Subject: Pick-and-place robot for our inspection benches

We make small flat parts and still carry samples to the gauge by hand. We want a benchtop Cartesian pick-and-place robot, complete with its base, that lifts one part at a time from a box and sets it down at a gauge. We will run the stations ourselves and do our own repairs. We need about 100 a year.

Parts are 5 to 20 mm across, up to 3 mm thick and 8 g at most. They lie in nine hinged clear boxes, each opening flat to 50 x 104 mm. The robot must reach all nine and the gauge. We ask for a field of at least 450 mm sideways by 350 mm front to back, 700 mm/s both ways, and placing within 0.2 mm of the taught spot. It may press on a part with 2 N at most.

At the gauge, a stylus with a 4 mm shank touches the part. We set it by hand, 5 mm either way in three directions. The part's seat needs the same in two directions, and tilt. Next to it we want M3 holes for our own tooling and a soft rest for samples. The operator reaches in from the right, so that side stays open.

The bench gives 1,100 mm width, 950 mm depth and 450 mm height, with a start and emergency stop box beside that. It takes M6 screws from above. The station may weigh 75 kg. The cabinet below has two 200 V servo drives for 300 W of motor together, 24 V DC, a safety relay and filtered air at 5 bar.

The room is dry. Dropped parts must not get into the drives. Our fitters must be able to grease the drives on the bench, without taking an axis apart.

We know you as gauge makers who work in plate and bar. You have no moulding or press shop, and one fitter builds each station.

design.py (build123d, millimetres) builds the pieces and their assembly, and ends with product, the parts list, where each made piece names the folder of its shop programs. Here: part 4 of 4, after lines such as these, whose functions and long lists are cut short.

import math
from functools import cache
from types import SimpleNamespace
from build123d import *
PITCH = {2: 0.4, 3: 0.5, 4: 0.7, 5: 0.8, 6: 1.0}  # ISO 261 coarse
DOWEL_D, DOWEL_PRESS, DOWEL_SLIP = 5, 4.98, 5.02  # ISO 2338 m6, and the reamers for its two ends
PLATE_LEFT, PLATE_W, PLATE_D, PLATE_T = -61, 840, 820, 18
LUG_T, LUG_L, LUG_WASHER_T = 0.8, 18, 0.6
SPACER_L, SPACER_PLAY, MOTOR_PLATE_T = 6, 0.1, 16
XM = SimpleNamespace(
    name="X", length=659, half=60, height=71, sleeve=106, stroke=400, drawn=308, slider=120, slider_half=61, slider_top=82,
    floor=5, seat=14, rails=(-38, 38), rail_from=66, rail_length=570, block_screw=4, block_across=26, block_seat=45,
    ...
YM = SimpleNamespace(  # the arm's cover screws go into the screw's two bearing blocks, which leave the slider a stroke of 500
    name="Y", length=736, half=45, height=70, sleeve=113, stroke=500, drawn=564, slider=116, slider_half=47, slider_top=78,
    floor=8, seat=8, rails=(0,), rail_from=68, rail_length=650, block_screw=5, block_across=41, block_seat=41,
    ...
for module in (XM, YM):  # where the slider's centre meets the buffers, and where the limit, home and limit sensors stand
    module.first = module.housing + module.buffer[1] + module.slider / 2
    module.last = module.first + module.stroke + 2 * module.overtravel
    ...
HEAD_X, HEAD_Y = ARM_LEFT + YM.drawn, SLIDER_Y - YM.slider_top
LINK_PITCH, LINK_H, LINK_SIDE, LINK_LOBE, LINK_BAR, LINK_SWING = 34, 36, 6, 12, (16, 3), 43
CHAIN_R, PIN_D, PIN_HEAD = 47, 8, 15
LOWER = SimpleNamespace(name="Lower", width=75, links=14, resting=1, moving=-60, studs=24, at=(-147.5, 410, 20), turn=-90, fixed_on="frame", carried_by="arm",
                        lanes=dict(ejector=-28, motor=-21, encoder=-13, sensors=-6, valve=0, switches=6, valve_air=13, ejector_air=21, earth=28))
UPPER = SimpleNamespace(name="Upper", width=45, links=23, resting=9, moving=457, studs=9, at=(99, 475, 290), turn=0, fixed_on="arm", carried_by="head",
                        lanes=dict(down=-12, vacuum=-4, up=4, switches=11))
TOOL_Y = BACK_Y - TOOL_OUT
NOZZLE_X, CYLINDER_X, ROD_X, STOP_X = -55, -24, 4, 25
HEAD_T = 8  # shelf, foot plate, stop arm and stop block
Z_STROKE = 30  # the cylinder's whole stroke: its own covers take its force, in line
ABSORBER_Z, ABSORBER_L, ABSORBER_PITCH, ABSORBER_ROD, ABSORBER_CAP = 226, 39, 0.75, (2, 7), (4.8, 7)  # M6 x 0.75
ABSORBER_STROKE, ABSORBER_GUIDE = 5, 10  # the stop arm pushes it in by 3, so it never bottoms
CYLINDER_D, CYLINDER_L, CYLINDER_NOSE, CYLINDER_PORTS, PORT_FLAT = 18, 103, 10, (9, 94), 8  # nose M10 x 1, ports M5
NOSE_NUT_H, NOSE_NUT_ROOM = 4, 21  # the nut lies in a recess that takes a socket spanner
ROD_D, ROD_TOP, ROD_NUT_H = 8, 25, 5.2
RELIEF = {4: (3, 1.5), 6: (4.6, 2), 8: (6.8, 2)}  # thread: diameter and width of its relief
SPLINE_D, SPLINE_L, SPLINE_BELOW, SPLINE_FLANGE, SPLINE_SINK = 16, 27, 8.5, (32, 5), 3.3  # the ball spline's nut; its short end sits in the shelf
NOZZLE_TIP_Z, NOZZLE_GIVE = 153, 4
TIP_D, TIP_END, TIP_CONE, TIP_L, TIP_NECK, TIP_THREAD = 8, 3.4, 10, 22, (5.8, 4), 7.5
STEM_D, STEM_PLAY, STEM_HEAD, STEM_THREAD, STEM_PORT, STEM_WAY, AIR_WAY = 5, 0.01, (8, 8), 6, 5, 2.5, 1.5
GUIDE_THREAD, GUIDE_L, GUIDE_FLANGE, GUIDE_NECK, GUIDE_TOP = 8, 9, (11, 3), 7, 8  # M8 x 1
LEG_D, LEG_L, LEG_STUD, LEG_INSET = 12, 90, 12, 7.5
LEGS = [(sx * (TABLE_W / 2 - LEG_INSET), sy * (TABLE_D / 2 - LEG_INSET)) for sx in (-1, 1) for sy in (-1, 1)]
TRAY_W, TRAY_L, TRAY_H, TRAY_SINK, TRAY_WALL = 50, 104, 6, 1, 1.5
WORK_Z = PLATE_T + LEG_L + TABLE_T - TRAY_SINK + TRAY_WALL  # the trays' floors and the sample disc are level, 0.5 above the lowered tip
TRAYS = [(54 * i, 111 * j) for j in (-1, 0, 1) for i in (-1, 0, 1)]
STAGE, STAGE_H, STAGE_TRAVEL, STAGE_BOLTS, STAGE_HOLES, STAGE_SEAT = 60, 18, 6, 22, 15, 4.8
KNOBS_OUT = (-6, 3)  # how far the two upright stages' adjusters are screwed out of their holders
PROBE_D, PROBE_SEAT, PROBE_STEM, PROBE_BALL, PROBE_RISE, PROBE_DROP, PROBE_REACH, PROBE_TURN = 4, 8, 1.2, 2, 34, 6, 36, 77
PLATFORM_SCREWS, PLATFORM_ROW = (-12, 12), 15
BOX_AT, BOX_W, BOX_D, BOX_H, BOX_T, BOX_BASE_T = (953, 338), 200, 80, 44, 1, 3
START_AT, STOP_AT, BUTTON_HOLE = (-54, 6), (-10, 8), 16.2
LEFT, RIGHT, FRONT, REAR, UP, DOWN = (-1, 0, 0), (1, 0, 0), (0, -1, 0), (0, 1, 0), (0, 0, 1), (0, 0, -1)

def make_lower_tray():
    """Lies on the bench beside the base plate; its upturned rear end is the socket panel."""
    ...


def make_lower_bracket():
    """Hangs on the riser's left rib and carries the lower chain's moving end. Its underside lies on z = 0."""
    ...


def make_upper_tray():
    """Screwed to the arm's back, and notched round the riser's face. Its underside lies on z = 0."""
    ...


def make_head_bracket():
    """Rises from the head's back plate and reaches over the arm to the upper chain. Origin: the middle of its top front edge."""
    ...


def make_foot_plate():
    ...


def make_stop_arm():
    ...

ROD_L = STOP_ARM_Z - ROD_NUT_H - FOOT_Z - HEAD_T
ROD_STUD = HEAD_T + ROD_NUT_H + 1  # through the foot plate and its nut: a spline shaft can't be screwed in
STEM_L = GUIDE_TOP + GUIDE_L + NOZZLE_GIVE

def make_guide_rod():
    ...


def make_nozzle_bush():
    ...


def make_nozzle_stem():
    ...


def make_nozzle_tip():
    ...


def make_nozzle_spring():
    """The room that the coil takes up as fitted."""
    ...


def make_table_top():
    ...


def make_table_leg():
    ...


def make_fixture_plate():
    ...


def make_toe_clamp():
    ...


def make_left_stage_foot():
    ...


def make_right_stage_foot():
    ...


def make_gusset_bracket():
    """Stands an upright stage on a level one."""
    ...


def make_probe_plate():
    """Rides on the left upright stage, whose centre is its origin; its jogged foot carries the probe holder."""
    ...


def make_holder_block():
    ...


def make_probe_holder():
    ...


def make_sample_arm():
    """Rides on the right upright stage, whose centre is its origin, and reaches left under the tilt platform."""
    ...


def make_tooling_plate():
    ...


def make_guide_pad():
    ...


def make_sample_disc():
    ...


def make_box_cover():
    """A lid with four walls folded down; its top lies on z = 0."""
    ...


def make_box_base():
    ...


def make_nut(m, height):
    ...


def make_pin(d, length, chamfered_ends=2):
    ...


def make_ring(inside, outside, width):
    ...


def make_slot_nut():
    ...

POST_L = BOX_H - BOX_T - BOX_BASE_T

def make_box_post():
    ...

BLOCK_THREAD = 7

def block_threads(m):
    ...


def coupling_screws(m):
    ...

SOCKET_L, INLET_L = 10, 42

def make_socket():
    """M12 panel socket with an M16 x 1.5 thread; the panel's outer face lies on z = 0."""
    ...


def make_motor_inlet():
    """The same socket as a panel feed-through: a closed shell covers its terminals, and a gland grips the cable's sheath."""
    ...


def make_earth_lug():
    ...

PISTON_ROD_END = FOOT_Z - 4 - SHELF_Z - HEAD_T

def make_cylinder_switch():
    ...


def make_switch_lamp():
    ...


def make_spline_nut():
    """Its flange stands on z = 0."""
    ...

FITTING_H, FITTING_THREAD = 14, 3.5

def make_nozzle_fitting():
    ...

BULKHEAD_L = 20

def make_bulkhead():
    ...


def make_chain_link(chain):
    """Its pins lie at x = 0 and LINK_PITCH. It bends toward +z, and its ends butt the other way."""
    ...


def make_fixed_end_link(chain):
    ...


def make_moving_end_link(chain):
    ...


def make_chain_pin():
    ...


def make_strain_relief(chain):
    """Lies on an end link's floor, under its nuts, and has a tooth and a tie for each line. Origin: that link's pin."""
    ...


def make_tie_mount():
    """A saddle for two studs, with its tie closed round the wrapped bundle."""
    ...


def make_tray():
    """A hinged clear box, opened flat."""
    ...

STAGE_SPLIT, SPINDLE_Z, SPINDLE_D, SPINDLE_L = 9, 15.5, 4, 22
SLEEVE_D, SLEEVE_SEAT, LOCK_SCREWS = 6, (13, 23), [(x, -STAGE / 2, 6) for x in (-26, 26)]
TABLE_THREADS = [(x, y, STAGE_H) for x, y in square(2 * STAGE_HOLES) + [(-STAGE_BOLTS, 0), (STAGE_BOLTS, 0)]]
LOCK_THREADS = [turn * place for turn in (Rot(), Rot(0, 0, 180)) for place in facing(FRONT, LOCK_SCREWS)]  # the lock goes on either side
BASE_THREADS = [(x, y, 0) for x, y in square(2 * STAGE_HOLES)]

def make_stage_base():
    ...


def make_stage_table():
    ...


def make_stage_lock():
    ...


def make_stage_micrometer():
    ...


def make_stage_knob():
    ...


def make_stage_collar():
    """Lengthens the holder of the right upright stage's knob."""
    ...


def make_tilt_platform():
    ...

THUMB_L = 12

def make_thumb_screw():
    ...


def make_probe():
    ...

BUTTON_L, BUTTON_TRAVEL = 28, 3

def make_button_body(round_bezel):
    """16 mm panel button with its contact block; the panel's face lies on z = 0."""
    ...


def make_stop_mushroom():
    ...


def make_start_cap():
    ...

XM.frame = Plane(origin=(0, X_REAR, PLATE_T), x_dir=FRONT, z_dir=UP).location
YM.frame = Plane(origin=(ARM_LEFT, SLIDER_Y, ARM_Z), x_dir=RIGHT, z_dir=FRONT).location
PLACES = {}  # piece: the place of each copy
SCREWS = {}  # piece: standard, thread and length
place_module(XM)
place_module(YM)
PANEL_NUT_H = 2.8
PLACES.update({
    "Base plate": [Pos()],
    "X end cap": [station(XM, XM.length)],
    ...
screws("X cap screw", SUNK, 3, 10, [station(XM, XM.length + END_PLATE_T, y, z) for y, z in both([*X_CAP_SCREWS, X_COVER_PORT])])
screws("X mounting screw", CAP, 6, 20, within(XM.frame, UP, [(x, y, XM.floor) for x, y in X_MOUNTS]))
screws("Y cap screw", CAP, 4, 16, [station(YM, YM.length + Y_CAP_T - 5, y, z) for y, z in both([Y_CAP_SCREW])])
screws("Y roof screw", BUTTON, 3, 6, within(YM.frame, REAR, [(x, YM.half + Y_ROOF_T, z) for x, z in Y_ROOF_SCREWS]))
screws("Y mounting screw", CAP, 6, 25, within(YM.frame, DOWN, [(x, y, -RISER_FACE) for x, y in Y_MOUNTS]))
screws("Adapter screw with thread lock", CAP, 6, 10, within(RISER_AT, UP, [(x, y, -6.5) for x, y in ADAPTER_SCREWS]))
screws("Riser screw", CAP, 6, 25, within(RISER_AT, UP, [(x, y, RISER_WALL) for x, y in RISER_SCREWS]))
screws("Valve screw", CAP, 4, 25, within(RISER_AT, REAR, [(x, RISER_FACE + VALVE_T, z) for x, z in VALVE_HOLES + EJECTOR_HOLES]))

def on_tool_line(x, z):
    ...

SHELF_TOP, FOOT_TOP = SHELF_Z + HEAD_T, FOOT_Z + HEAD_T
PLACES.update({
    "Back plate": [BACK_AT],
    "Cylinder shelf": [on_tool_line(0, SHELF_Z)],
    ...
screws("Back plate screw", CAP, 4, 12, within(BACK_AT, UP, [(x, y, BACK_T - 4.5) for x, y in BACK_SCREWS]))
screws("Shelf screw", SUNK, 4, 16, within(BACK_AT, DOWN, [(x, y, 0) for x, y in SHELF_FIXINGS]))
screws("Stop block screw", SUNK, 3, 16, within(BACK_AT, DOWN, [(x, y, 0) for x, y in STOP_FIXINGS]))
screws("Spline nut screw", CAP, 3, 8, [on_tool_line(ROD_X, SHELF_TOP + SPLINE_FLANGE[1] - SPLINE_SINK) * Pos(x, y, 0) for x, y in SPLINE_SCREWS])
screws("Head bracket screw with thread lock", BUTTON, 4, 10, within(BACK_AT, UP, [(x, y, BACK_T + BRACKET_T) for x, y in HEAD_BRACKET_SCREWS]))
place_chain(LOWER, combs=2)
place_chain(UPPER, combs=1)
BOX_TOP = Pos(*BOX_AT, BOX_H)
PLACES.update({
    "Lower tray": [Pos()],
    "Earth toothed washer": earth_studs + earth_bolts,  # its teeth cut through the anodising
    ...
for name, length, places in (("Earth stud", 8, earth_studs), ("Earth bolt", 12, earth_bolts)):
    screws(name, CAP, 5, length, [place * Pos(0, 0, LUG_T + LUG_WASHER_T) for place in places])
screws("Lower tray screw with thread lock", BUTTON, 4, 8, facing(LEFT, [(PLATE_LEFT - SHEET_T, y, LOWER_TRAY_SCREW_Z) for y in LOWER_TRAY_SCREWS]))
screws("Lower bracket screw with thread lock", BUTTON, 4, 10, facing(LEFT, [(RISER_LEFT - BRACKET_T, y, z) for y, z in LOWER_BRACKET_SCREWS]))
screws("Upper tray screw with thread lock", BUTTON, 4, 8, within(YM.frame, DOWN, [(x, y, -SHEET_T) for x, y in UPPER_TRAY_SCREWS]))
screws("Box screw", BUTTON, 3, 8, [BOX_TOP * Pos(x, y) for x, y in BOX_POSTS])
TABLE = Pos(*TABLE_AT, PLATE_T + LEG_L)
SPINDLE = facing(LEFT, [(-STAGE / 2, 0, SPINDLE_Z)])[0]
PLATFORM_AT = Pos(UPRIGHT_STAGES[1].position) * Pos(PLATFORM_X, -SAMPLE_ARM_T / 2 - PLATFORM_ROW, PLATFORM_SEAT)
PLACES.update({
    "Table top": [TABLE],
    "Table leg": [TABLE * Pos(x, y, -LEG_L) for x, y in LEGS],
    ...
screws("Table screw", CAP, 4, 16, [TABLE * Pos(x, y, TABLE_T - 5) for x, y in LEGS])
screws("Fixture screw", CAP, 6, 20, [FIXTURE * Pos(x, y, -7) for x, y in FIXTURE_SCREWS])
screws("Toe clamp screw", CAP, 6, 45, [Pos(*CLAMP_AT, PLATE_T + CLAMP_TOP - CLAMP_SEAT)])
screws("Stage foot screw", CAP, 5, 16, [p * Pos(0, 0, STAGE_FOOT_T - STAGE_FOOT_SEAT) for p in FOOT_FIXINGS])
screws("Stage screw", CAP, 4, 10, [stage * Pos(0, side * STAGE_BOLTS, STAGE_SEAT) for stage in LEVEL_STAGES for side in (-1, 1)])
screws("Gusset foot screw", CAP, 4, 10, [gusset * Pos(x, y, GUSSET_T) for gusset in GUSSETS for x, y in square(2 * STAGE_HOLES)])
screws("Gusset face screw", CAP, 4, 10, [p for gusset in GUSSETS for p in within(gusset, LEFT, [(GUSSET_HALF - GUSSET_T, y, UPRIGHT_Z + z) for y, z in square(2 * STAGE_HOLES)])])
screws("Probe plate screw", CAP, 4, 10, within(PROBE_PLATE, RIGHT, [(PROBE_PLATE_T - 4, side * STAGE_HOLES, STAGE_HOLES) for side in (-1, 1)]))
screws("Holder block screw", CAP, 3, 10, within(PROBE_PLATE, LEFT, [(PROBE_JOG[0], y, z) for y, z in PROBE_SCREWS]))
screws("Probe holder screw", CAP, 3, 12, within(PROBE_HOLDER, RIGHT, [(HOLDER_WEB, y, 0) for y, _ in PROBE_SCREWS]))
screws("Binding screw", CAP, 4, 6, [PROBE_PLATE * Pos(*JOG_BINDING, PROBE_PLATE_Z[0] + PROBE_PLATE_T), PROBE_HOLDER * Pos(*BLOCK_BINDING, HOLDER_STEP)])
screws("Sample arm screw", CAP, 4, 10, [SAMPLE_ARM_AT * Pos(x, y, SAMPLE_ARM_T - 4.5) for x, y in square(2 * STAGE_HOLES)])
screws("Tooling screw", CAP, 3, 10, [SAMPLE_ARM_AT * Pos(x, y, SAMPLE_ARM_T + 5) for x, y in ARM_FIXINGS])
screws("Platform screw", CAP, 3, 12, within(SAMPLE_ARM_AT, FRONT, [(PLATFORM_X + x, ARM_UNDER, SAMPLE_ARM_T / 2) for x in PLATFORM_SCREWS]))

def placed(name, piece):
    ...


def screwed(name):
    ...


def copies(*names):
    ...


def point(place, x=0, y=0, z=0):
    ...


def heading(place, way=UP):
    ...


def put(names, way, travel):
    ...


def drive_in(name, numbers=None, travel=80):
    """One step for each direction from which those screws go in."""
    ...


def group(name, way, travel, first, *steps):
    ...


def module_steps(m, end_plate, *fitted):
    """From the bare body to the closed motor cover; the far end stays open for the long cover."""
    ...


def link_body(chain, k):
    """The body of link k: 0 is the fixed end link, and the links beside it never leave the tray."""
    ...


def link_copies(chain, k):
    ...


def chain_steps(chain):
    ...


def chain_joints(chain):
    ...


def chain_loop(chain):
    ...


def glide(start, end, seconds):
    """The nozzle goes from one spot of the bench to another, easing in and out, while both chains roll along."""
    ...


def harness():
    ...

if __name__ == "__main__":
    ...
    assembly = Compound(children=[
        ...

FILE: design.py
        *placed("Cylinder switch", make_cylinder_switch()),  # Cylinder switch
        *placed("Switch lamp", make_switch_lamp()),  # Switch lamp
        *placed("Spline nut", make_spline_nut()),  # Spline nut
        *placed("Guide rod", make_guide_rod()),  # Guide rod
        *placed("Stop arm", make_stop_arm()),  # Stop arm
        *placed("Foot plate", make_foot_plate()),  # Foot plate
        *placed("Nozzle bush", make_nozzle_bush()),  # Nozzle bush
        *placed("Nozzle stem", make_nozzle_stem()),  # Nozzle stem
        *placed("Nozzle fitting", make_nozzle_fitting()),  # Nozzle fitting
        *placed("Nozzle spring", make_nozzle_spring()),  # Nozzle spring
        *placed("Nozzle tip", make_nozzle_tip()),  # Nozzle tip
        *placed("Stop nut", make_nut(6, 3)),  # Stop nut
        *placed("Piston rod nut", make_nut(5, 2.5)),  # Piston rod nut
        *placed("Guide rod nut", make_nut(6, ROD_NUT_H)),  # Guide rod nut
        *placed("Cylinder nut", make_nut(CYLINDER_NOSE, NOSE_NUT_H)),  # Cylinder nut
        *screwed("Back plate screw"),  # Back plate screw
        *screwed("Shelf screw"),  # Shelf screw
        *screwed("Stop block screw"),  # Stop block screw
        *screwed("Spline nut screw"),  # Spline nut screw
        *screwed("Head bracket screw with thread lock"),  # Head bracket screw with thread lock
        *placed("Lower fixed end link", make_fixed_end_link(LOWER)),  # Lower fixed end link
        *placed("Lower chain link", make_chain_link(LOWER)),  # Lower chain link
        *placed("Lower moving end link", make_moving_end_link(LOWER)),  # Lower moving end link
        *placed("Lower chain pin", make_chain_pin()),  # Lower chain pin
        *placed("Lower chain stud", make_pin(4, 12, 1)),  # Lower chain stud
        *placed("Lower chain nut", make_nut(4, 3.2)),  # Lower chain nut
        *placed("Upper fixed end link", make_fixed_end_link(UPPER)),  # Upper fixed end link
        *placed("Upper chain link", make_chain_link(UPPER)),  # Upper chain link
        *placed("Upper moving end link", make_moving_end_link(UPPER)),  # Upper moving end link
        *placed("Upper chain pin", make_chain_pin()),  # Upper chain pin
        *placed("Upper chain stud", make_pin(4, 12, 1)),  # Upper chain stud
        *placed("Upper chain nut", make_nut(4, 3.2)),  # Upper chain nut
        *placed("Lower tray", make_lower_tray()),  # Lower tray
        *placed("Lower bracket", make_lower_bracket()),  # Lower bracket
        *placed("Upper tray", make_upper_tray()),  # Upper tray
        *placed("Head bracket", make_head_bracket()),  # Head bracket
        *placed("Lower strain relief", make_strain_relief(LOWER)),  # Lower strain relief
        *placed("Upper strain relief", make_strain_relief(UPPER)),  # Upper strain relief
        *placed("Head tie mount", make_tie_mount()),  # Head tie mount
        *placed("Saddle stud", make_pin(4, 12, 1)),  # Saddle stud
        *placed("Saddle nut", make_nut(4, 3.2)),  # Saddle nut

        *placed("Motor socket", make_socket()),  # Motor socket
        *placed("Motor inlet", make_motor_inlet()),  # Motor inlet
        *placed("Encoder socket", make_socket()),  # Encoder socket
        *placed("Signal socket", make_socket()),  # Signal socket
        *placed("Panel socket nut", make_nut(16, PANEL_NUT_H)),  # Panel socket nut
        *placed("Air bulkhead", make_bulkhead()),  # Air bulkhead
        *placed("Bulkhead nut", make_nut(12, PANEL_NUT_H)),  # Bulkhead nut
        *placed("Earth lug", make_earth_lug()),  # Earth lug
        *placed("Earth toothed washer", make_ring(5.3, 10, LUG_WASHER_T)),  # Earth toothed washer
        *screwed("Earth stud"),  # Earth stud
        *screwed("Earth bolt"),  # Earth bolt
        *placed("Earth nut", make_nut(5, 4.7)),  # Earth nut
        *screwed("Lower tray screw with thread lock"),  # Lower tray screw with thread lock
        *screwed("Lower bracket screw with thread lock"),  # Lower bracket screw with thread lock
        *screwed("Upper tray screw with thread lock"),  # Upper tray screw with thread lock
        *placed("Table top", make_table_top()),  # Table top
        *placed("Table leg", make_table_leg()),  # Table leg
        *placed("Tray", make_tray()),  # Tray
        *placed("Fixture plate", make_fixture_plate()),  # Fixture plate
        *placed("Toe clamp", make_toe_clamp()),  # Toe clamp
        *placed("Slot nut", make_slot_nut()),  # Slot nut
        *placed("Left stage foot", make_left_stage_foot()),  # Left stage foot
        *placed("Right stage foot", make_right_stage_foot()),  # Right stage foot
        *placed("Stage base", make_stage_base()),  # Stage base
        *placed("Stage table", make_stage_table()),  # Stage table
        *placed("Stage lock", make_stage_lock()),  # Stage lock
        *placed("Stage micrometer", make_stage_micrometer()),  # Stage micrometer
        *placed("Stage knob", make_stage_knob()),  # Stage knob
        *placed("Stage collar", make_stage_collar()),  # Stage collar
        *placed("Gusset bracket", make_gusset_bracket()),  # Gusset bracket
        *placed("Probe plate", make_probe_plate()),  # Probe plate
        *placed("Holder block", make_holder_block()),  # Holder block
        *placed("Probe holder", make_probe_holder()),  # Probe holder
        *placed("Probe", make_probe()),  # Probe
        *placed("Thumb screw", make_thumb_screw()),  # Thumb screw
        *placed("Sample arm", make_sample_arm()),  # Sample arm
        *placed("Tooling plate", make_tooling_plate()),  # Tooling plate
        *placed("Guide pad", make_guide_pad()),  # Guide pad
        *placed("Tilt platform", make_tilt_platform()),  # Tilt platform
        *placed("Sample disc", make_sample_disc()),  # Sample disc
        *screwed("Table screw"),  # Table screw
        *screwed("Fixture screw"),  # Fixture screw
        *screwed("Toe clamp screw"),  # Toe clamp screw
        *screwed("Stage foot screw"),  # Stage foot screw
        *screwed("Stage screw"),  # Stage screw
        *screwed("Gusset foot screw"),  # Gusset foot screw
        *screwed("Gusset face screw"),  # Gusset face screw
        *screwed("Probe plate screw"),  # Probe plate screw
        *screwed("Probe holder screw"),  # Probe holder screw
        *screwed("Holder block screw"),  # Holder block screw
        *screwed("Binding screw"),  # Binding screw
        *screwed("Sample arm screw"),  # Sample arm screw
        *screwed("Tooling screw"),  # Tooling screw
        *screwed("Platform screw"),  # Platform screw
        *placed("Box cover", make_box_cover()),  # Box cover
        *placed("Box base", make_box_base()),  # Box base
        *placed("Box post", make_box_post()),  # Box post
        *placed("Box socket nut", make_nut(16, PANEL_NUT_H)),  # Box socket nut
        *placed("Start button body", make_button_body(False)),  # Start button body
        *placed("Start button cap", make_start_cap()),  # Start button cap
        *placed("Emergency stop body", make_button_body(True)),  # Emergency stop body
        *placed("Emergency stop head", make_stop_mushroom()),  # Emergency stop head
        *placed("Button nut", make_nut(16, PANEL_NUT_H)),  # Button nut
        *screwed("Box screw"),  # Box screw
    ])

    def made(material, finish, *names):
        return {name: {"folder": name.lower().replace(" ", "_"), "material": material, "finish": finish, **({"threads": THREADS[name]} if name in THREADS else {})} for name in names}

    def unit(name, material, finish, grams, *threads, **more):
        return {"bought": name, "material": material, "finish": finish, "grams": grams, **({"threads": list(threads)} if threads else {}), **more}

    def thread(male, d, start, end, pitch=None):
        start, end = ([0, 0, p] if isinstance(p, (int, float)) else list(p) for p in (start, end))
        return {"male": male, "d": d, "pitch": pitch or PITCH[d], "from": start, "to": end}

    def module_pieces(m, servo, bearing, far_bearing, grams):
        n = m.name
        guide = f"profile rail and carriage 15, low, {'flanged' if m is YM else 'standard'}, preloaded, sealed, with long-term lubrication, {m.rail_length} long, 7.8 kN"
        screw = f"ball screw and nut {m.screw_d} x {m.lead}, C7, thread {m.thread} long"
        pair = "angular contact ball bearing {} {} x {} x {}, of a matched and preloaded DF pair, sealed and greased".format(bearing, *m.bearing)
        sealed = "deep groove ball bearing {}-2RS {} x {} x {}, sealed and greased".format(far_bearing, *m.far_bearing)
        return {
            f"{n} sensor flag": {"folder": "sensor_flag", "material": "stainless steel 304", "finish": "stainless steel"},
            f"{n} sensor board": {"folder": "sensor_board", "material": "FR4", "finish": "green plastic"},
            f"{n} rail": unit(guide, "bearing steel", "ground steel", round(1.25 * m.rail_length)),
            f"{n} rail block": unit(guide, "bearing steel", "ground steel", grams["block"], *[thread(False, m.block_screw, p, (*p[:2], p[2] - BLOCK_THREAD)) for p in block_threads(m)]),
            f"{n} ball screw": unit(screw, "bearing steel", "bright steel", grams["screw"], thread(True, m.screw_d, 0, m.thread, m.lead),
                                    thread(True, m.journal, -m.journal_l, 1 - SPACER_L - 2 * m.bearing[2], 1)),
            f"{n} ball nut": unit(screw, "bearing steel", "grey steel", grams["nut"], thread(False, m.screw_d, -m.nut_l, m.flange_t, m.lead)),
            f"{n} fixed bearing inner ring": unit(pair, "bearing steel", "ground steel", grams["ring"]),
            f"{n} fixed bearing outer ring": unit(pair, "bearing steel", "ground steel", 2 * grams["ring"]),
            f"{n} far bearing inner ring": unit(sealed, "bearing steel", "ground steel", grams["ring"]),
            f"{n} far bearing outer ring": unit(sealed, "bearing steel", "ground steel", 2 * grams["ring"]),
            f"{n} circlip": unit(f"external circlip DIN 471 {m.far_journal}", "spring steel", "blackened steel", 0.4, flexible=True),
            f"{n} lock nut": unit("precision shaft lock nut M{}x1, {} across flats, {} high, ground face, brass-tipped set screw".format(m.journal, *m.lock_nut),
                                  "steel", "blackened steel", grams["lock_nut"], thread(False, m.journal, 0, m.lock_nut[1], 1)),
            f"{n} coupling": unit(f"clamping disc coupling {m.coupling[0]} mm, bores {m.shaft[0]} and {m.drive_d}", "aluminium", "aluminium", grams["coupling"],
                                  *[thread(False, m.clamp_screw, point(p, z=-m.clamp_screw - 0.5), point(p, z=-4 * m.clamp_screw)) for p in coupling_screws(m)]),
            f"{n} servo stator": unit(servo, "aluminium", "black paint", grams["stator"]),
            f"{n} servo rotor": unit(servo, "steel", "bright steel", grams["rotor"]),
            f"{n} buffer": unit("urethane buffer {} x {}, 90 Shore A, with M4 stud".format(*m.buffer), "rubber", "#c9a23a rubber", 2, thread(True, 4, 0, -6)),
            f"{n} lead clamp": unit("flat cable clamp 12 x 1.5, for an M3 screw", "PA6", "white plastic", 0.3),
            f"{n} slot sensor": unit("photoelectric slot sensor, home and limit switch, 24 V 15 mA NPN", "PBT-GF30", "black plastic", 3),
            f"{n} board spacer": unit("spacer sleeve 3.2 x 6 x 5", "PA6", "white plastic", 0.1),
            f"{n} dowel": {"bought": f"ISO2338 {DOWEL_D}x16"}}

    def chain_pieces(chain, grams):
        n, name = chain.name, f"drag chain {LINK_H} x {chain.width}, pitch {LINK_PITCH}, radius {CHAIN_R}, {chain.links} links with end brackets"
        return {**{f"{n} {kind}": unit(name, "PA6", "black plastic", grams) for kind in ("fixed end link", "chain link", "moving end link")},
                f"{n} chain pin": unit(name, "PA6", "#0a64d8 plastic", 0.5), f"{n} chain stud": {"bought": "STUD M4x12"}, f"{n} chain nut": {"bought": "ISO4032 M4"},
                f"{n} strain relief": unit(f"strain relief plate for a {chain.width} mm end bracket, with {len(chain.lanes)} cable ties", "PA6", "white plastic", len(chain.lanes))}

    def named(n, *kinds):
        return copies(*[f"{n} {kind}" for kind in kinds])

    THREADS = {"Base plate": [thread(False, 6, point(TABLE, x, y, -LEG_L), point(TABLE, x, y, -LEG_L - PLATE_T)) for x, y in LEGS],
               "Table leg": [thread(True, 6, -RELIEF[6][1], -LEG_STUD)],
               "Foot plate": [thread(False, GUIDE_THREAD, (NOZZLE_X, 0, HEAD_T), (NOZZLE_X, 0, 0), 1)],
               "Guide rod": [thread(True, 6, -RELIEF[6][1], -ROD_STUD), thread(True, 6, ROD_L + RELIEF[6][1], ROD_L + ROD_TOP)],
               "Nozzle bush": [thread(True, GUIDE_THREAD, -RELIEF[GUIDE_THREAD][1], -GUIDE_L, 1)],
               "Nozzle stem": [thread(True, 4, -STEM_L - RELIEF[4][1], -STEM_L - STEM_THREAD)],
               "Nozzle tip": [thread(False, 4, TIP_L + TIP_NECK[1], TIP_L + TIP_NECK[1] - TIP_THREAD)]}
    CYLINDER = f"round air cylinder 16 x {Z_STROKE}, double acting, magnetic piston, end bumpers, 100 N at 5 bar"
    ABSORBER = f"miniature hydraulic shock absorber M6x{ABSORBER_PITCH}, stroke {ABSORBER_STROKE}, 0.5 J, with cap and return spring"
    THROTTLE = "meter-out speed controller M5, push-in elbow for 6 mm tube"
    SPLINE = f"preloaded ball spline {ROD_D}, shaft ends threaded M6, flanged nut {SPLINE_D} x {SPLINE_L}, 5.9 N m static moment"
    REED = "cylinder reed switch 24 V with band clip and lamp"
    HAND_STAGE = "crossed-roller hand stage 60 x 60, 12 mm travel, with return spring, micrometer screw and lock"
    START = "push button 16 mm, square, green, momentary, 24 V 1 A"
    E_STOP = "emergency stop button 16 mm, 23 mm head, twist release, 2 NC, 24 V 1 A"
    MOTOR_PINS = "S, 3 pins and earth, 630 V, 12 A"
    BRIGHT = ("X cap screw", "X cover screw", "Y cover screw", "X motor cover screw", "Y motor cover screw", "Back plate screw", "Head bracket screw with thread lock",
              "Spline nut screw", "Holder block screw", "Binding screw", "Tooling screw", "Box screw", "Earth stud", "Earth bolt")
    SPINNING = ("ball screw", "fixed bearing inner ring", "far bearing inner ring", "circlip", "bearing spacer", "lock nut", "coupling", "coupling screw", "servo rotor")
    SLIDING = ("slider", "rail block", "block screw", "ball nut", "nut screw", "sensor flag", "flag screw")
    Y_STILL = [name for name in PLACES if name.startswith("Y ") and name[2:] not in SPINNING + SLIDING]
    CHAIN_ENDS = copies("Lower tray", "Lower bracket", "Upper tray", "Head bracket")
    HOME, DISC = (HEAD_X + NOZZLE_X, TOOL_Y), point(PLATFORM_AT)[:2]
    PICK, AISLE = point(TABLE, TRAYS[0][0], TRAYS[0][1] - (TRAY_L - TRAY_W) / 2)[:2], (340, 250)
    STAGES = [("probe depth stage", "frame"), ("probe cross stage", "probe depth stage"), ("sample cross stage", "frame"),
              ("probe height stage", "probe cross stage"), ("sample height stage", "sample cross stage")]

    bodies = {
        "frame": ["Base plate-1"],
        "X screw": named("X", *SPINNING),
        "arm": named("X", *SLIDING) + copies(*Y_STILL, "Grommet", "Adapter plate", "Adapter screw with thread lock", "Riser", "Riser screw", "Riser dowel", "Z valve", "Vacuum ejector", "Valve screw",
                                             "Lower bracket", "Lower bracket screw with thread lock", "Upper strain relief", "Upper tray", "Upper tray screw with thread lock", "Upper fixed end link")
        + ["Lower strain relief-2", "Earth toothed washer-5", "Earth lug-5", "Earth stud-5"],
        "Y screw": named("Y", *SPINNING),
        "head": named("Y", *SLIDING) + copies("Back plate", "Back plate screw", "Cylinder shelf", "Shelf screw", "Stop block", "Stop block screw", "Absorber body", "Stop nut",
                                              "Cylinder barrel", "Cylinder nut", "Throttle stud", "Throttle body", "Cylinder switch", "Switch lamp", "Spline nut", "Spline nut screw",
                                              "Head bracket", "Head bracket screw with thread lock", "Head tie mount", "Saddle stud", "Saddle nut"),
        "absorber": ["Absorber plunger-1"],
        "foot": copies("Cylinder piston", "Piston rod nut", "Foot plate", "Guide rod", "Stop arm", "Guide rod nut", "Nozzle bush", "Nozzle spring"),
        "nozzle": copies("Nozzle stem", "Nozzle tip", "Nozzle fitting"),
        "probe depth stage": ["Stage table-1", "Stage micrometer-2", "Stage base-2", "Stage lock-2", "Stage screw-3", "Stage screw-4"],
        "probe cross stage": ["Stage table-2", "Gusset bracket-1", "Stage table-4", *copies("Gusset foot screw")[:4], *copies("Gusset face screw")[:4]],
        "probe height stage": ["Stage base-4", "Stage lock-4", "Stage knob-1",
                               *copies("Probe plate", "Probe plate screw", "Holder block", "Holder block screw", "Probe holder", "Probe holder screw", "Binding screw", "Probe", "Thumb screw")],
        "sample cross stage": ["Stage table-3", "Gusset bracket-2", "Stage table-5", *copies("Gusset foot screw")[4:], *copies("Gusset face screw")[4:]],
        "sample height stage": ["Stage base-5", "Stage lock-5", "Stage knob-2", "Stage collar-1",
                                *copies("Sample arm", "Sample arm screw", "Tooling plate", "Guide pad", "Tooling screw", "Tilt platform", "Platform screw", "Sample disc")],
        "start button": ["Start button cap-1"],
        "stop button": ["Emergency stop head-1"]}
    for chain in (LOWER, UPPER):
        for kind in ("stud", "nut"):
            bodies[chain.fixed_on] += copies(f"{chain.name} chain {kind}")[:2]
            bodies[chain.carried_by] += copies(f"{chain.name} chain {kind}")[2:]
        for k in range(1, chain.links + 2):
            bodies.setdefault(link_body(chain, k), []).extend(link_copies(chain, k))

    X_RANGE = [XM.drawn - XM.last, XM.drawn - XM.first]
    Y_RANGE = [YM.first - YM.drawn, YM.last - YM.drawn]
    TOUCH = {"Z": WORK_Z - NOZZLE_TIP_Z, "nozzle give": 0}
    DIP = [{"move": TOUCH, "seconds": 0.3}, {"move": {"Z": -Z_STROKE, "nozzle give": Z_STROKE + TOUCH["Z"]}, "seconds": 0.1},
           {"move": TOUCH, "seconds": 0.1}, {"move": {"Z": 0}, "seconds": 0.3}]

    def earthed(k, way, travel=20):
        return [put(f"Earth toothed washer-{k}", way, travel), put(f"Earth lug-{k}", way, travel), put(copies("Earth stud", "Earth bolt")[k - 1], way, travel)]

    product = {
        "name": "Benchtop cantilever Cartesian pick-and-place robot",
        "yearly": 100,
        "pieces": {
            **made("aluminium 6061-T6", "grey steel", "Base plate"),  # the steel grey is that of hard anodising
            **made("aluminium 6063-T6", "aluminium", "X body", "Y body", "X cover", "Y cover", "X slider", "Y slider"),
            **made("aluminium 6063-T6", "#7d8380 paint", "X motor cover", "Y motor cover"),
            **made("aluminium 6061-T6", "aluminium", "X bearing housing", "Y bearing housing", "X motor plate", "Y motor plate", "X end block", "Y end block", "Y end cap", "Adapter plate", "Riser",
                   "Back plate", "Cylinder shelf", "Stop block", "Stop arm", "Foot plate", "Fixture plate", "Toe clamp", "Left stage foot", "Right stage foot",
                   "Gusset bracket", "Probe plate", "Holder block", "Probe holder", "Sample arm", "Tooling plate"),
            **made("aluminium 5052-H32", "aluminium", "X end cap", "X socket plate", "Y motor end plate", "Y roof", "Lower tray", "Lower bracket", "Upper tray"),
            **made("aluminium 5052-H32", "white paint", "Head bracket"),
            **made("stainless steel 304", "stainless steel", "X bearing retainer", "Y bearing retainer", "Nozzle spring"),
            **made("stainless steel 303", "stainless steel", "X bearing spacer", "Y bearing spacer", "Nozzle stem", "Table leg"),
            **made("phosphor bronze", "nickel", "Nozzle bush"),
            **made("brass C360", "brass", "Nozzle tip"),
            **made("phenolic laminate", "#b0602f plastic", "Table top"),
            **made("acetal (POM)", "white plastic", "Guide pad"),
            **made("acetal (POM)", "#e6dcae plastic", "Sample disc"),
            **made("steel DC01", "#7a7c72 paint", "Box cover", "Box base"),
            **{name: {"bought": f"{standard} M{m}x{length}", **({"finish": "zinc steel"} if name in BRIGHT else {})} for name, (standard, m, length) in SCREWS.items()},
            **module_pieces(XM, "AC servo motor 200 W, 60 flange, 200 V 1.6 A, 0.64 N m rated, 1.91 peak, 3000 rpm, with 17-bit absolute encoder", 7001, 6000,
                            dict(block=150, screw=840, nut=228, ring=7, lock_nut=12, coupling=50, stator=640, rotor=210)),
            **module_pieces(YM, "AC servo motor 100 W, 40 flange, 200 V 0.9 A, 0.32 N m rated, 0.95 peak, 3000 rpm, with 17-bit absolute encoder", 708, 608,
                            dict(block=210, screw=530, nut=125, ring=4, lock_nut=6, coupling=25, stator=320, rotor=90)),
            **chain_pieces(LOWER, 21), **chain_pieces(UPPER, 17),
            "Riser dowel": {"bought": f"ISO2338 {DOWEL_D}x24"},
            "Saddle stud": {"bought": "STUD M4x12"},
            "Saddle nut": {"bought": "ISO4032 M4"},
            "Stop nut": unit(f"hex lock nut M6x{ABSORBER_PITCH}, 10 across flats", "steel", "zinc steel", 1.4, thread(False, 6, 0, 3, ABSORBER_PITCH)),
            "Piston rod nut": {"bought": "ISO4035 M5"},
            "Guide rod nut": {"bought": "ISO4032 M6"},
            "Cylinder nut": unit("hex nose nut M10x1, 14 across flats", "steel", "zinc steel", 3, thread(False, CYLINDER_NOSE, 0, NOSE_NUT_H, 1)),
            "Bulkhead nut": unit("hex lock nut M12x1, 15 across flats", "brass", "nickel", 2, thread(False, 12, 0, PANEL_NUT_H, 1)),
            "Earth nut": {"bought": "ISO4032 M5"},
            "Earth lug": unit("crimp ring terminal M5 for 2.5 mm2", "copper", "tin", 1),
            "Earth toothed washer": unit("toothed lock washer DIN 6798 A 5.3", "spring steel", "zinc steel", 0.3),
            "Grommet": unit("rubber grommet 7 x 11, for a 2 mm wall", "rubber", "black rubber", 0.5),
            "Z valve": unit("5/3 solenoid air valve, spring centred with both outlets exhausted, two coils 24 V 0.4 W, push-in ports 6 mm", "aluminium", "#d8d8d0 plastic", 60),
            "Vacuum ejector": unit("vacuum ejector 1.0 mm, -48 kPa at 4.5 bar, with 24 V 1 W supply valve, filter, silencer and vacuum switch", "PBT-GF30", "#d8d8d0 plastic", 75),
            "Cylinder barrel": unit(CYLINDER, "stainless steel", "stainless steel", 55, thread(True, CYLINDER_NOSE, 0, -HEAD_T, 1),
                                    *[thread(False, 5, (0, -PORT_FLAT, z), (0, 4.6 - PORT_FLAT, z)) for z in CYLINDER_PORTS]),
            "Cylinder piston": unit(CYLINDER, "stainless steel", "bright steel", 22, thread(True, 5, PISTON_ROD_END, PISTON_ROD_END + 17)),
            "Throttle stud": unit(THROTTLE, "brass", "nickel", 5, thread(True, 5, 0, -3.5)),
            "Throttle body": unit(THROTTLE, "PBT-GF30", "black plastic", 3),
            "Cylinder switch": unit(REED, "PA6", "black plastic", 6),
            "Switch lamp": unit(REED, "PC", "#ff2038 plastic", 0.1),
            "Spline nut": unit(SPLINE, "bearing steel", "ground steel", 45),
            "Guide rod": unit(SPLINE, "bearing steel", "ground steel", 50, *THREADS["Guide rod"]),
            "Absorber body": unit(ABSORBER, "steel", "blackened steel", 6, thread(True, 6, 0, ABSORBER_L, ABSORBER_PITCH)),
            "Absorber plunger": unit(ABSORBER, "steel", "blackened steel", 0.6),
            "Nozzle fitting": unit("push-in pneumatic fitting M5, 6 mm tube, straight, brass", "brass", "brass", 6, thread(True, 5, 0, -FITTING_THREAD)),
            "Head tie mount": unit("cable tie 7.6 x 150 on a saddle with two M4 holes", "PA6", "white plastic", 3),
            "Motor inlet": unit(f"circular connector M12 {MOTOR_PINS}, panel feed-through with closed shell and cable gland, IP67", "brass", "nickel", 45, thread(True, 16, 0, -SOCKET_L, 1.5)),
            **{f"{use} socket": unit(f"circular connector M12 {rating}, panel, front mount", "brass", "nickel", 20, thread(True, 16, 0, -SOCKET_L, 1.5))
               for use, rating in (("Motor", MOTOR_PINS), ("Encoder", "A, 8 pins, 30 V, 2 A"), ("Signal", "A, 12 pins, 30 V, 1.5 A"))},
            **{f"{where} socket nut": unit("hex lock nut M16x1.5, 19 across flats", "brass", "nickel", 3, thread(False, 16, 0, PANEL_NUT_H, 1.5)) for where in ("X", "Panel", "Box")},
            "Button nut": unit("hex lock nut M16x1, 19 across flats", "brass", "nickel", 3, thread(False, 16, 0, PANEL_NUT_H, 1)),
            "Air bulkhead": unit("push-in bulkhead union M12x1, 6 mm tube", "brass", "nickel", 18, thread(True, 12, 0, -BULKHEAD_L, 1)),
            "Tray": unit("hinged clear chip box 50 x 50, opened flat", "PS", "clear", 11, prop=True),
            "Slot nut": unit("slot nut M5, 10 x 14 x 5", "steel", "zinc steel", 5, thread(False, 5, 0, -5)),
            "Stage base": unit(HAND_STAGE, "stainless steel", "stainless steel", 260, *[thread(False, 4, p, (*p[:2], STAGE_SPLIT - 0.3)) for p in BASE_THREADS],
                               *[thread(False, 2, point(p), point(p, z=-5)) for p in LOCK_THREADS], thread(False, SLEEVE_D, *[point(SPINDLE, z=z) for z in SLEEVE_SEAT], 0.5)),
            "Stage table": unit(HAND_STAGE, "stainless steel", "stainless steel", 170, *[thread(False, 4, p, (*p[:2], STAGE_SPLIT if p[1] else 12.6)) for p in TABLE_THREADS]),
            "Stage lock": unit(HAND_STAGE, "stainless steel", "black paint", 9, *[thread(True, 2, (x, y, z), (x, y + 4, z)) for x, y, z in LOCK_SCREWS]),
            "Stage micrometer": unit(HAND_STAGE, "stainless steel", "chrome", 35, thread(True, SLEEVE_D, *SLEEVE_SEAT, 0.5)),
            "Stage knob": unit(HAND_STAGE, "stainless steel", "stainless steel", 17, thread(True, SLEEVE_D, SLEEVE_SEAT[0], SLEEVE_SEAT[1] - min(KNOBS_OUT), 0.5)),
            "Stage collar": unit(HAND_STAGE, "stainless steel", "stainless steel", 17),
            "Probe": unit(f"cranked gauge stylus, shank {PROBE_D}, ball {PROBE_BALL}, reach {PROBE_REACH}", "steel", "blackened steel", 1.4),
            "Thumb screw": unit(f"knurled thumb screw M3 x {THUMB_L}", "stainless steel", "stainless steel", 3, thread(True, 3, 0, -THUMB_L)),
            "Tilt platform": unit("two-axis tilt platform 48 x 48", "aluminium", "black paint", 85, *[thread(False, 3, (x, PLATFORM_ROW, 0), (x, PLATFORM_ROW, 6)) for x in PLATFORM_SCREWS]),
            "Box post": unit(f"hexagon standoff M3 x {POST_L}, male and female", "brass", "nickel", 8, thread(True, 3, 0, 0.2 - BOX_BASE_T), thread(False, 3, POST_L, POST_L - 8)),
            "Start button body": unit(START, "PA6", "black plastic", 8, thread(True, 16, 0, -12, 1)),
            "Start button cap": unit(START, "PC", "#0b5a32 plastic", 2),
            "Emergency stop body": unit(E_STOP, "PA6", "black plastic", 10, thread(True, 16, 0, -12, 1)),
            "Emergency stop head": unit(E_STOP, "PA6", "red plastic", 5)},
        "bodies": bodies,
        "joins": [
            *[[f"{n} coupling-1", f"{n} {shaft}-1", "clamp"] for n in "XY" for shaft in ("ball screw", "servo rotor")],
            *[[dowel, host, "press"] for name, host in (("X dowel", "Base plate-1"), ("Y dowel", "Riser-1"), ("Riser dowel", "Adapter plate-1")) for dowel in copies(name)],
            *[[stud, host, "press"] for stud, host in zip(copies("Lower chain stud", "Upper chain stud"), [host for host in CHAIN_ENDS for _ in range(2)])],
            *[[stud, "Head bracket-1", "press"] for stud in copies("Saddle stud")],
            *[[switch, "Cylinder barrel-1", "clamp"] for switch in copies("Cylinder switch")],
            *[[body, stud, "press"] for body, stud in zip(copies("Throttle body"), copies("Throttle stud"))],  # as sold, the elbow is snapped on and swivels on O-rings
            *[[tray, "Table top-1", "rests"] for tray in copies("Tray")], ["Sample disc-1", "Tilt platform-1", "press"]],
        "joints": [
            # X and Y run from buffer to buffer. The left stack stands 17 to 23 above the raised tip: the controller keeps the head out of a zone round it,
            # in jogging too, and the absolute encoders need no homing run.
            {"name": "X", "type": "slide", "on": "frame", "moves": "arm", "at": point(XM.frame, XM.drawn, 0, XM.axis), "axis": [0, 1, 0], "range": X_RANGE},
            {"name": "Y", "type": "slide", "on": "arm", "moves": "head", "at": point(YM.frame, YM.drawn, 0, YM.axis), "axis": [1, 0, 0], "range": Y_RANGE},
            {"name": "Z", "type": "slide", "on": "head", "moves": "foot", "at": point(on_tool_line(CYLINDER_X, SHELF_TOP)), "axis": [0, 0, 1], "range": [-Z_STROKE, 0]},
            {"name": "absorber", "type": "slide", "on": "head", "moves": "absorber", "at": point(PLACES["Absorber plunger"][0]), "axis": [0, 0, -1], "range": [0, ABSORBER_STROKE]},
            {"name": "nozzle give", "type": "slide", "on": "foot", "moves": "nozzle", "at": point(on_tool_line(NOZZLE_X, FOOT_TOP)), "axis": [0, 0, 1], "range": [0, NOZZLE_GIVE]},
            *[{"name": f"{m.name} screw", "type": "hinge", "on": on, "moves": f"{m.name} screw", "at": point(m.frame, m.housing, 0, m.axis), "axis": heading(m.frame, RIGHT)}
              for m, on in ((XM, "frame"), (YM, "arm"))],
            *chain_joints(LOWER), *chain_joints(UPPER),
            *[{"name": name, "type": "slide", "on": on, "moves": name, "at": point(stage, 0, 0, STAGE_SPLIT), "axis": heading(stage, LEFT),
               "range": [-STAGE_TRAVEL, STAGE_TRAVEL], "holds_by": [f"Stage base-{k}", f"Stage table-{k}"]}
              for k, ((name, on), stage) in enumerate(zip(STAGES, PLACES["Stage base"]), 1)],
            *[{"name": name, "type": "slide", "on": "frame", "moves": name, "at": point(BOX_TOP, *at), "axis": [0, 0, -1], "range": [0, BUTTON_TRAVEL]}
              for name, at in (("start button", START_AT), ("stop button", STOP_AT))]],
        "stops": [
            {"joint": "X", "at": X_RANGE[0], "between": ["X slider-1", "X buffer-3"]}, {"joint": "X", "at": X_RANGE[1], "between": ["X slider-1", "X buffer-1"]},
            {"joint": "Y", "at": Y_RANGE[0], "between": ["Y slider-1", "Y buffer-1"]}, {"joint": "Y", "at": Y_RANGE[1], "between": ["Y slider-1", "Y buffer-3"]},
            *[{"joint": "Z", "at": at, "between": ["Cylinder piston-1", "Cylinder barrel-1"]} for at in (-Z_STROKE, 0)],
            {"joint": "nozzle give", "at": 0, "between": ["Nozzle stem-1", "Nozzle bush-1"]}, {"joint": "nozzle give", "at": NOZZLE_GIVE, "between": ["Nozzle tip-1", "Nozzle bush-1"]}],
        "followers": [{"joint": "absorber", "between": ["Absorber plunger-1", "Stop arm-1"], "toward": -1}],
        "loops": [chain_loop(LOWER), chain_loop(UPPER)],
        "couples": [{"follows": "X screw", "drive": "X", "ratio": 360 / XM.lead, "between": ["X ball screw-1", "X ball nut-1"], "unit": True},
                    {"follows": "Y screw", "drive": "Y", "ratio": -360 / YM.lead, "between": ["Y ball screw-1", "Y ball nut-1"], "unit": True}],
        # Thrust is torque x 2 pi x 0.9 / lead. The cylinder's is its annulus and its bore at 5 bar.
        "drives": [{"joint": "X", "by": ["X servo stator-1", "X servo rotor-1"], "rated": 226, "peak": 675, "speed": 800},
                   {"joint": "Y", "by": ["Y servo stator-1", "Y servo rotor-1"], "rated": 90, "peak": 268, "speed": 800},
                   {"joint": "Z", "by": ["Cylinder barrel-1", "Cylinder piston-1"], "rated": 90, "peak": 100, "speed": 200}],
        "tools": [{"on": "Nozzle tip-1", "at": point(on_tool_line(NOZZLE_X, NOZZLE_TIP_Z)), "payload_kg": 0.008}],  # a third of what -48 kPa holds on the tip's mouth
        "springs": [{"copy": "Nozzle spring-1", "from": ["foot", point(on_tool_line(NOZZLE_X, FOOT_TOP - GUIDE_L))], "to": ["nozzle", point(PLACES["Nozzle spring"][0])]}],
        # Controller, mains breaker, safety relay, 1 A fuses of the 24 V lines, air regulator and dump valve stand in the bench cabinet, and the guards on the bench.
        # The cabinet's cables plug into the sockets on the X module, the lower tray and the button box. Each sheathed cable holds all its cores
        # 200 V, 1.6 A (5.8 A peak) and the motor's earth from the X servo drive: Motor socket-1, inside the motor cover, to the X servo.
        # 200 V, 0.9 A (2.9 A peak) and the motor's earth from the Y servo drive: Motor inlet-1, lower chain, grommet, Y servo, in one unbroken sheath. Neither level axis has a brake.
        # Earth, 2.5 mm2, past every plug: the cabinet's lead is bolted to the base plate (Earth lug-4); from there a wire each to riser, lower tray and X socket plate.
        # 5 V, 0.2 A from each drive: Encoder socket-1 to the X encoder; Encoder socket-2, lower chain, Y encoder.
        # 24 V, 0.1 A from the cabinet's supply: Signal socket-1 and -2 to the X and Y sensor boards, each feeding a home and two limit sensors to the drive's inputs.
        # 24 V, 0.1 A each: Signal socket-3 to both cylinder switches (inputs); Signal socket-4 to the ejector's valve (output) and its vacuum switch (input).
        # 24 V, 0.1 A, through the safety relay: Signal socket-5 to the Z valve's two coils (outputs).
        # 24 V, 0.1 A: Signal socket-6 to the start button (input) and to the stop button's two NC contacts, which hold the safety relay in.
        # The stop cuts all three drives: the Z valve and the dump valve at once, which vents both sides of the piston; the servos after 0.1 s of braking.
        # Air, 5 bar: through the dump valve and one bulkhead to the Z valve; through the other bulkhead to the ejector, which keeps the part on the nozzle in a stop.
        "cables": harness(),
        "order": [
            {"put": ["Base plate-1"]}, put(copies("X dowel"), UP, 30),
            *group("X module", UP, 40, "X body-1",
                   *module_steps(XM, "X socket plate-1", *earthed(7, REAR), put("Earth nut-2", FRONT, 20),
                                 put(["Motor socket-1", "Encoder socket-1", "Signal socket-1"], REAR, 20), put(copies("X socket nut"), FRONT, 20))),
            *drive_in("X mounting screw"), put("X cover-1", FRONT, XM.length + 10), *drive_in("X cover screw"), put("X end cap-1", FRONT, 20), *drive_in("X cap screw"),
            put(copies("Table leg"), UP, 20), put("Table top-1", UP, 20), *drive_in("Table screw"), put(copies("Tray"), UP, 20),
            *group("lower tray", LEFT, 30, "Lower tray-1", put(copies("Lower chain stud")[:2], DOWN, 20), *earthed(6, REAR), put("Earth nut-1", FRONT, 20),
                   put(["Motor inlet-1", "Encoder socket-2", *copies("Signal socket")[1:5], *copies("Air bulkhead")], REAR, 50),
                   put(copies("Panel socket nut", "Bulkhead nut"), FRONT, 50)),
            *drive_in("Lower tray screw with thread lock", travel=30), *[step for k in (1, 2, 3, 4) for step in earthed(k, REAR, 50)],
            *group("adapter", UP, 30, "Adapter plate-1", put(copies("Riser dowel"), UP, 30)), *drive_in("Adapter screw with thread lock"),
            put("Riser-1", UP, 30), *drive_in("Riser screw", travel=220), put(copies("Y dowel"), FRONT, 20), *earthed(5, UP, 220),

            *group("Y module", FRONT, 40, "Y body-1", *module_steps(YM, "Y motor end plate-1"), put(copies("Grommet"), REAR, 10), put("Y cover-1", RIGHT, YM.length + 10),
                   *drive_in("Y cover screw"), put("Y end cap-1", RIGHT, 20), *drive_in("Y cap screw"),
                   put("Y roof-1", UP, 40), *drive_in("Y roof screw")),
            *drive_in("Y mounting screw"), put(["Z valve-1", "Vacuum ejector-1"], REAR, 60), *drive_in("Valve screw"),
            *group("lower bracket", LEFT, 30, "Lower bracket-1", put(copies("Lower chain stud")[2:], DOWN, 20)), *drive_in("Lower bracket screw with thread lock"),
            *group("upper tray", REAR, 80, "Upper tray-1", put(copies("Upper chain stud")[:2], DOWN, 20)), *drive_in("Upper tray screw with thread lock", travel=30),
            *group("head", FRONT, 200, "Back plate-1", put(["Cylinder shelf-1", "Stop block-1"], FRONT, 20), *drive_in("Shelf screw"), *drive_in("Stop block screw"),
                   *group("head bracket", UP, 40, "Head bracket-1", put(copies("Upper chain stud", "Saddle stud")[2:], DOWN, 20), put("Head tie mount-1", UP, 20), put(copies("Saddle nut"), UP, 30)),
                   *drive_in("Head bracket screw with thread lock"),
                   {"put": ["Spline nut-1"], "path": [[0, 0, 12], [0, -60, 0]]}, *drive_in("Spline nut screw", travel=160), put(["Cylinder barrel-1", "Cylinder piston-1"], UP, 200), put("Cylinder nut-1", DOWN, 50),
                   put("Cylinder switch-1", UP, 140), put(["Cylinder switch-2", "Switch lamp-1"], UP, 110),
                   *[put([f"Throttle stud-{k}", f"Throttle body-{k}"], FRONT, 30) for k in (1, 2)],
                   put(["Absorber body-1", "Absorber plunger-1"], UP, 150), put("Stop nut-1", UP, 120), {"put": ["Stop nut-2"], "path": [[0, 0, -21.5], [0, -40, 0]]}, put("Piston rod nut-1", DOWN, 30),
                   # Nozzle bush and tip are screwed in with thread lock, which also seals the tip. The nut under the guide rod gets it too.
                   # The piston rod's nuts are tightened last, so that the foot plate takes its line from the spline.
                   *group("foot", DOWN, 60, "Foot plate-1", put("Nozzle bush-1", UP, 20), put("Nozzle stem-1", UP, 40), put("Nozzle spring-1", DOWN, 20),
                          put("Nozzle tip-1", DOWN, 20), put("Nozzle fitting-1", UP, 20)),
                   put("Piston rod nut-2", DOWN, 40), put("Guide rod-1", UP, 200), put("Guide rod nut-3", DOWN, 40), put("Guide rod nut-1", UP, 90), put("Stop arm-1", UP, 80), put("Guide rod nut-2", UP, 80)),
            *drive_in("Back plate screw"),
            *chain_steps(LOWER), put(copies("Lower strain relief"), UP, 30), put(copies("Lower chain nut"), UP, 30),
            *chain_steps(UPPER), put(copies("Upper strain relief"), UP, 30), put(copies("Upper chain nut"), UP, 30),
            *group("fixture", RIGHT, 500, "Fixture plate-1", put(copies("Slot nut"), DOWN, 20), put(["Left stage foot-1", "Right stage foot-1"], UP, 20), *drive_in("Stage foot screw"),
                   *[step for k in (1, 2, 3) for step in (put([f"Stage {part}-{k}" for part in ("base", "table", "lock", "micrometer")], UP, 30),
                                                          *drive_in("Stage screw", (2 * k - 1, 2 * k)))],
                   put(copies("Gusset bracket"), UP, 30), *drive_in("Gusset foot screw"),
                   *[put([f"Stage base-{k}", f"Stage table-{k}", f"Stage lock-{k}", f"Stage knob-{k - 3}", *more], UP, 80) for k, more in ((4, []), (5, ["Stage collar-1"]))],
                   *drive_in("Gusset face screw"),
                   *group("probe", RIGHT, 20, "Probe plate-1", put("Holder block-1", RIGHT, 20), *drive_in("Holder block screw"),
                          put("Probe holder-1", RIGHT, 20), *drive_in("Probe holder screw"), *drive_in("Binding screw")),
                   *drive_in("Probe plate screw"),
                   *group("sample", UP, 120, "Sample arm-1", *group("platform", UP, 60, "Tilt platform-1", put("Sample disc-1", UP, 30)), *drive_in("Platform screw")),
                   *drive_in("Sample arm screw"), put(["Tooling plate-1", "Guide pad-1"], FRONT, 20), *drive_in("Tooling screw"), put("Probe-1", UP, 30), *drive_in("Thumb screw")),
            *drive_in("Fixture screw", travel=40), put("Toe clamp-1", UP, 30), *drive_in("Toe clamp screw"),
            *group("button box", UP, 60, "Box base-1", put(copies("Box post"), UP, 20),
                   *group("box cover", UP, 60, "Box cover-1", put(["Start button body-1", "Start button cap-1"], UP, 40), put(["Emergency stop body-1", "Emergency stop head-1"], UP, 40),
                          put(copies("Button nut"), DOWN, 50), put("Signal socket-6", REAR, 20), {"put": ["Box socket nut-1"], "path": [[0, -14, 0], [0, 0, -40]]}),
                   *drive_in("Box screw"))],
        "show": [*glide(HOME, PICK, 1.4), *DIP, *glide(PICK, AISLE, 0.9), *glide(AISLE, DISC, 1.0), *DIP, *glide(DISC, HOME, 0.8)],
        "beside": ["Box base-1"],
        "stands": False,
        "mounted": ["Base plate-1"],  # by ten M6 screws that belong to the bench
        "spec": {"grams": 62000, "watts": 300,
                 # The nozzle's 0.5 bar is a vacuum
                 "flows": [{"of": "air", "bar": 0.5, "in": point(PLACES["Nozzle tip"][0], z=1), "out": point(PLACES["Nozzle fitting"][0], z=FITTING_H - 1), "bore": AIR_WAY}]},
    }
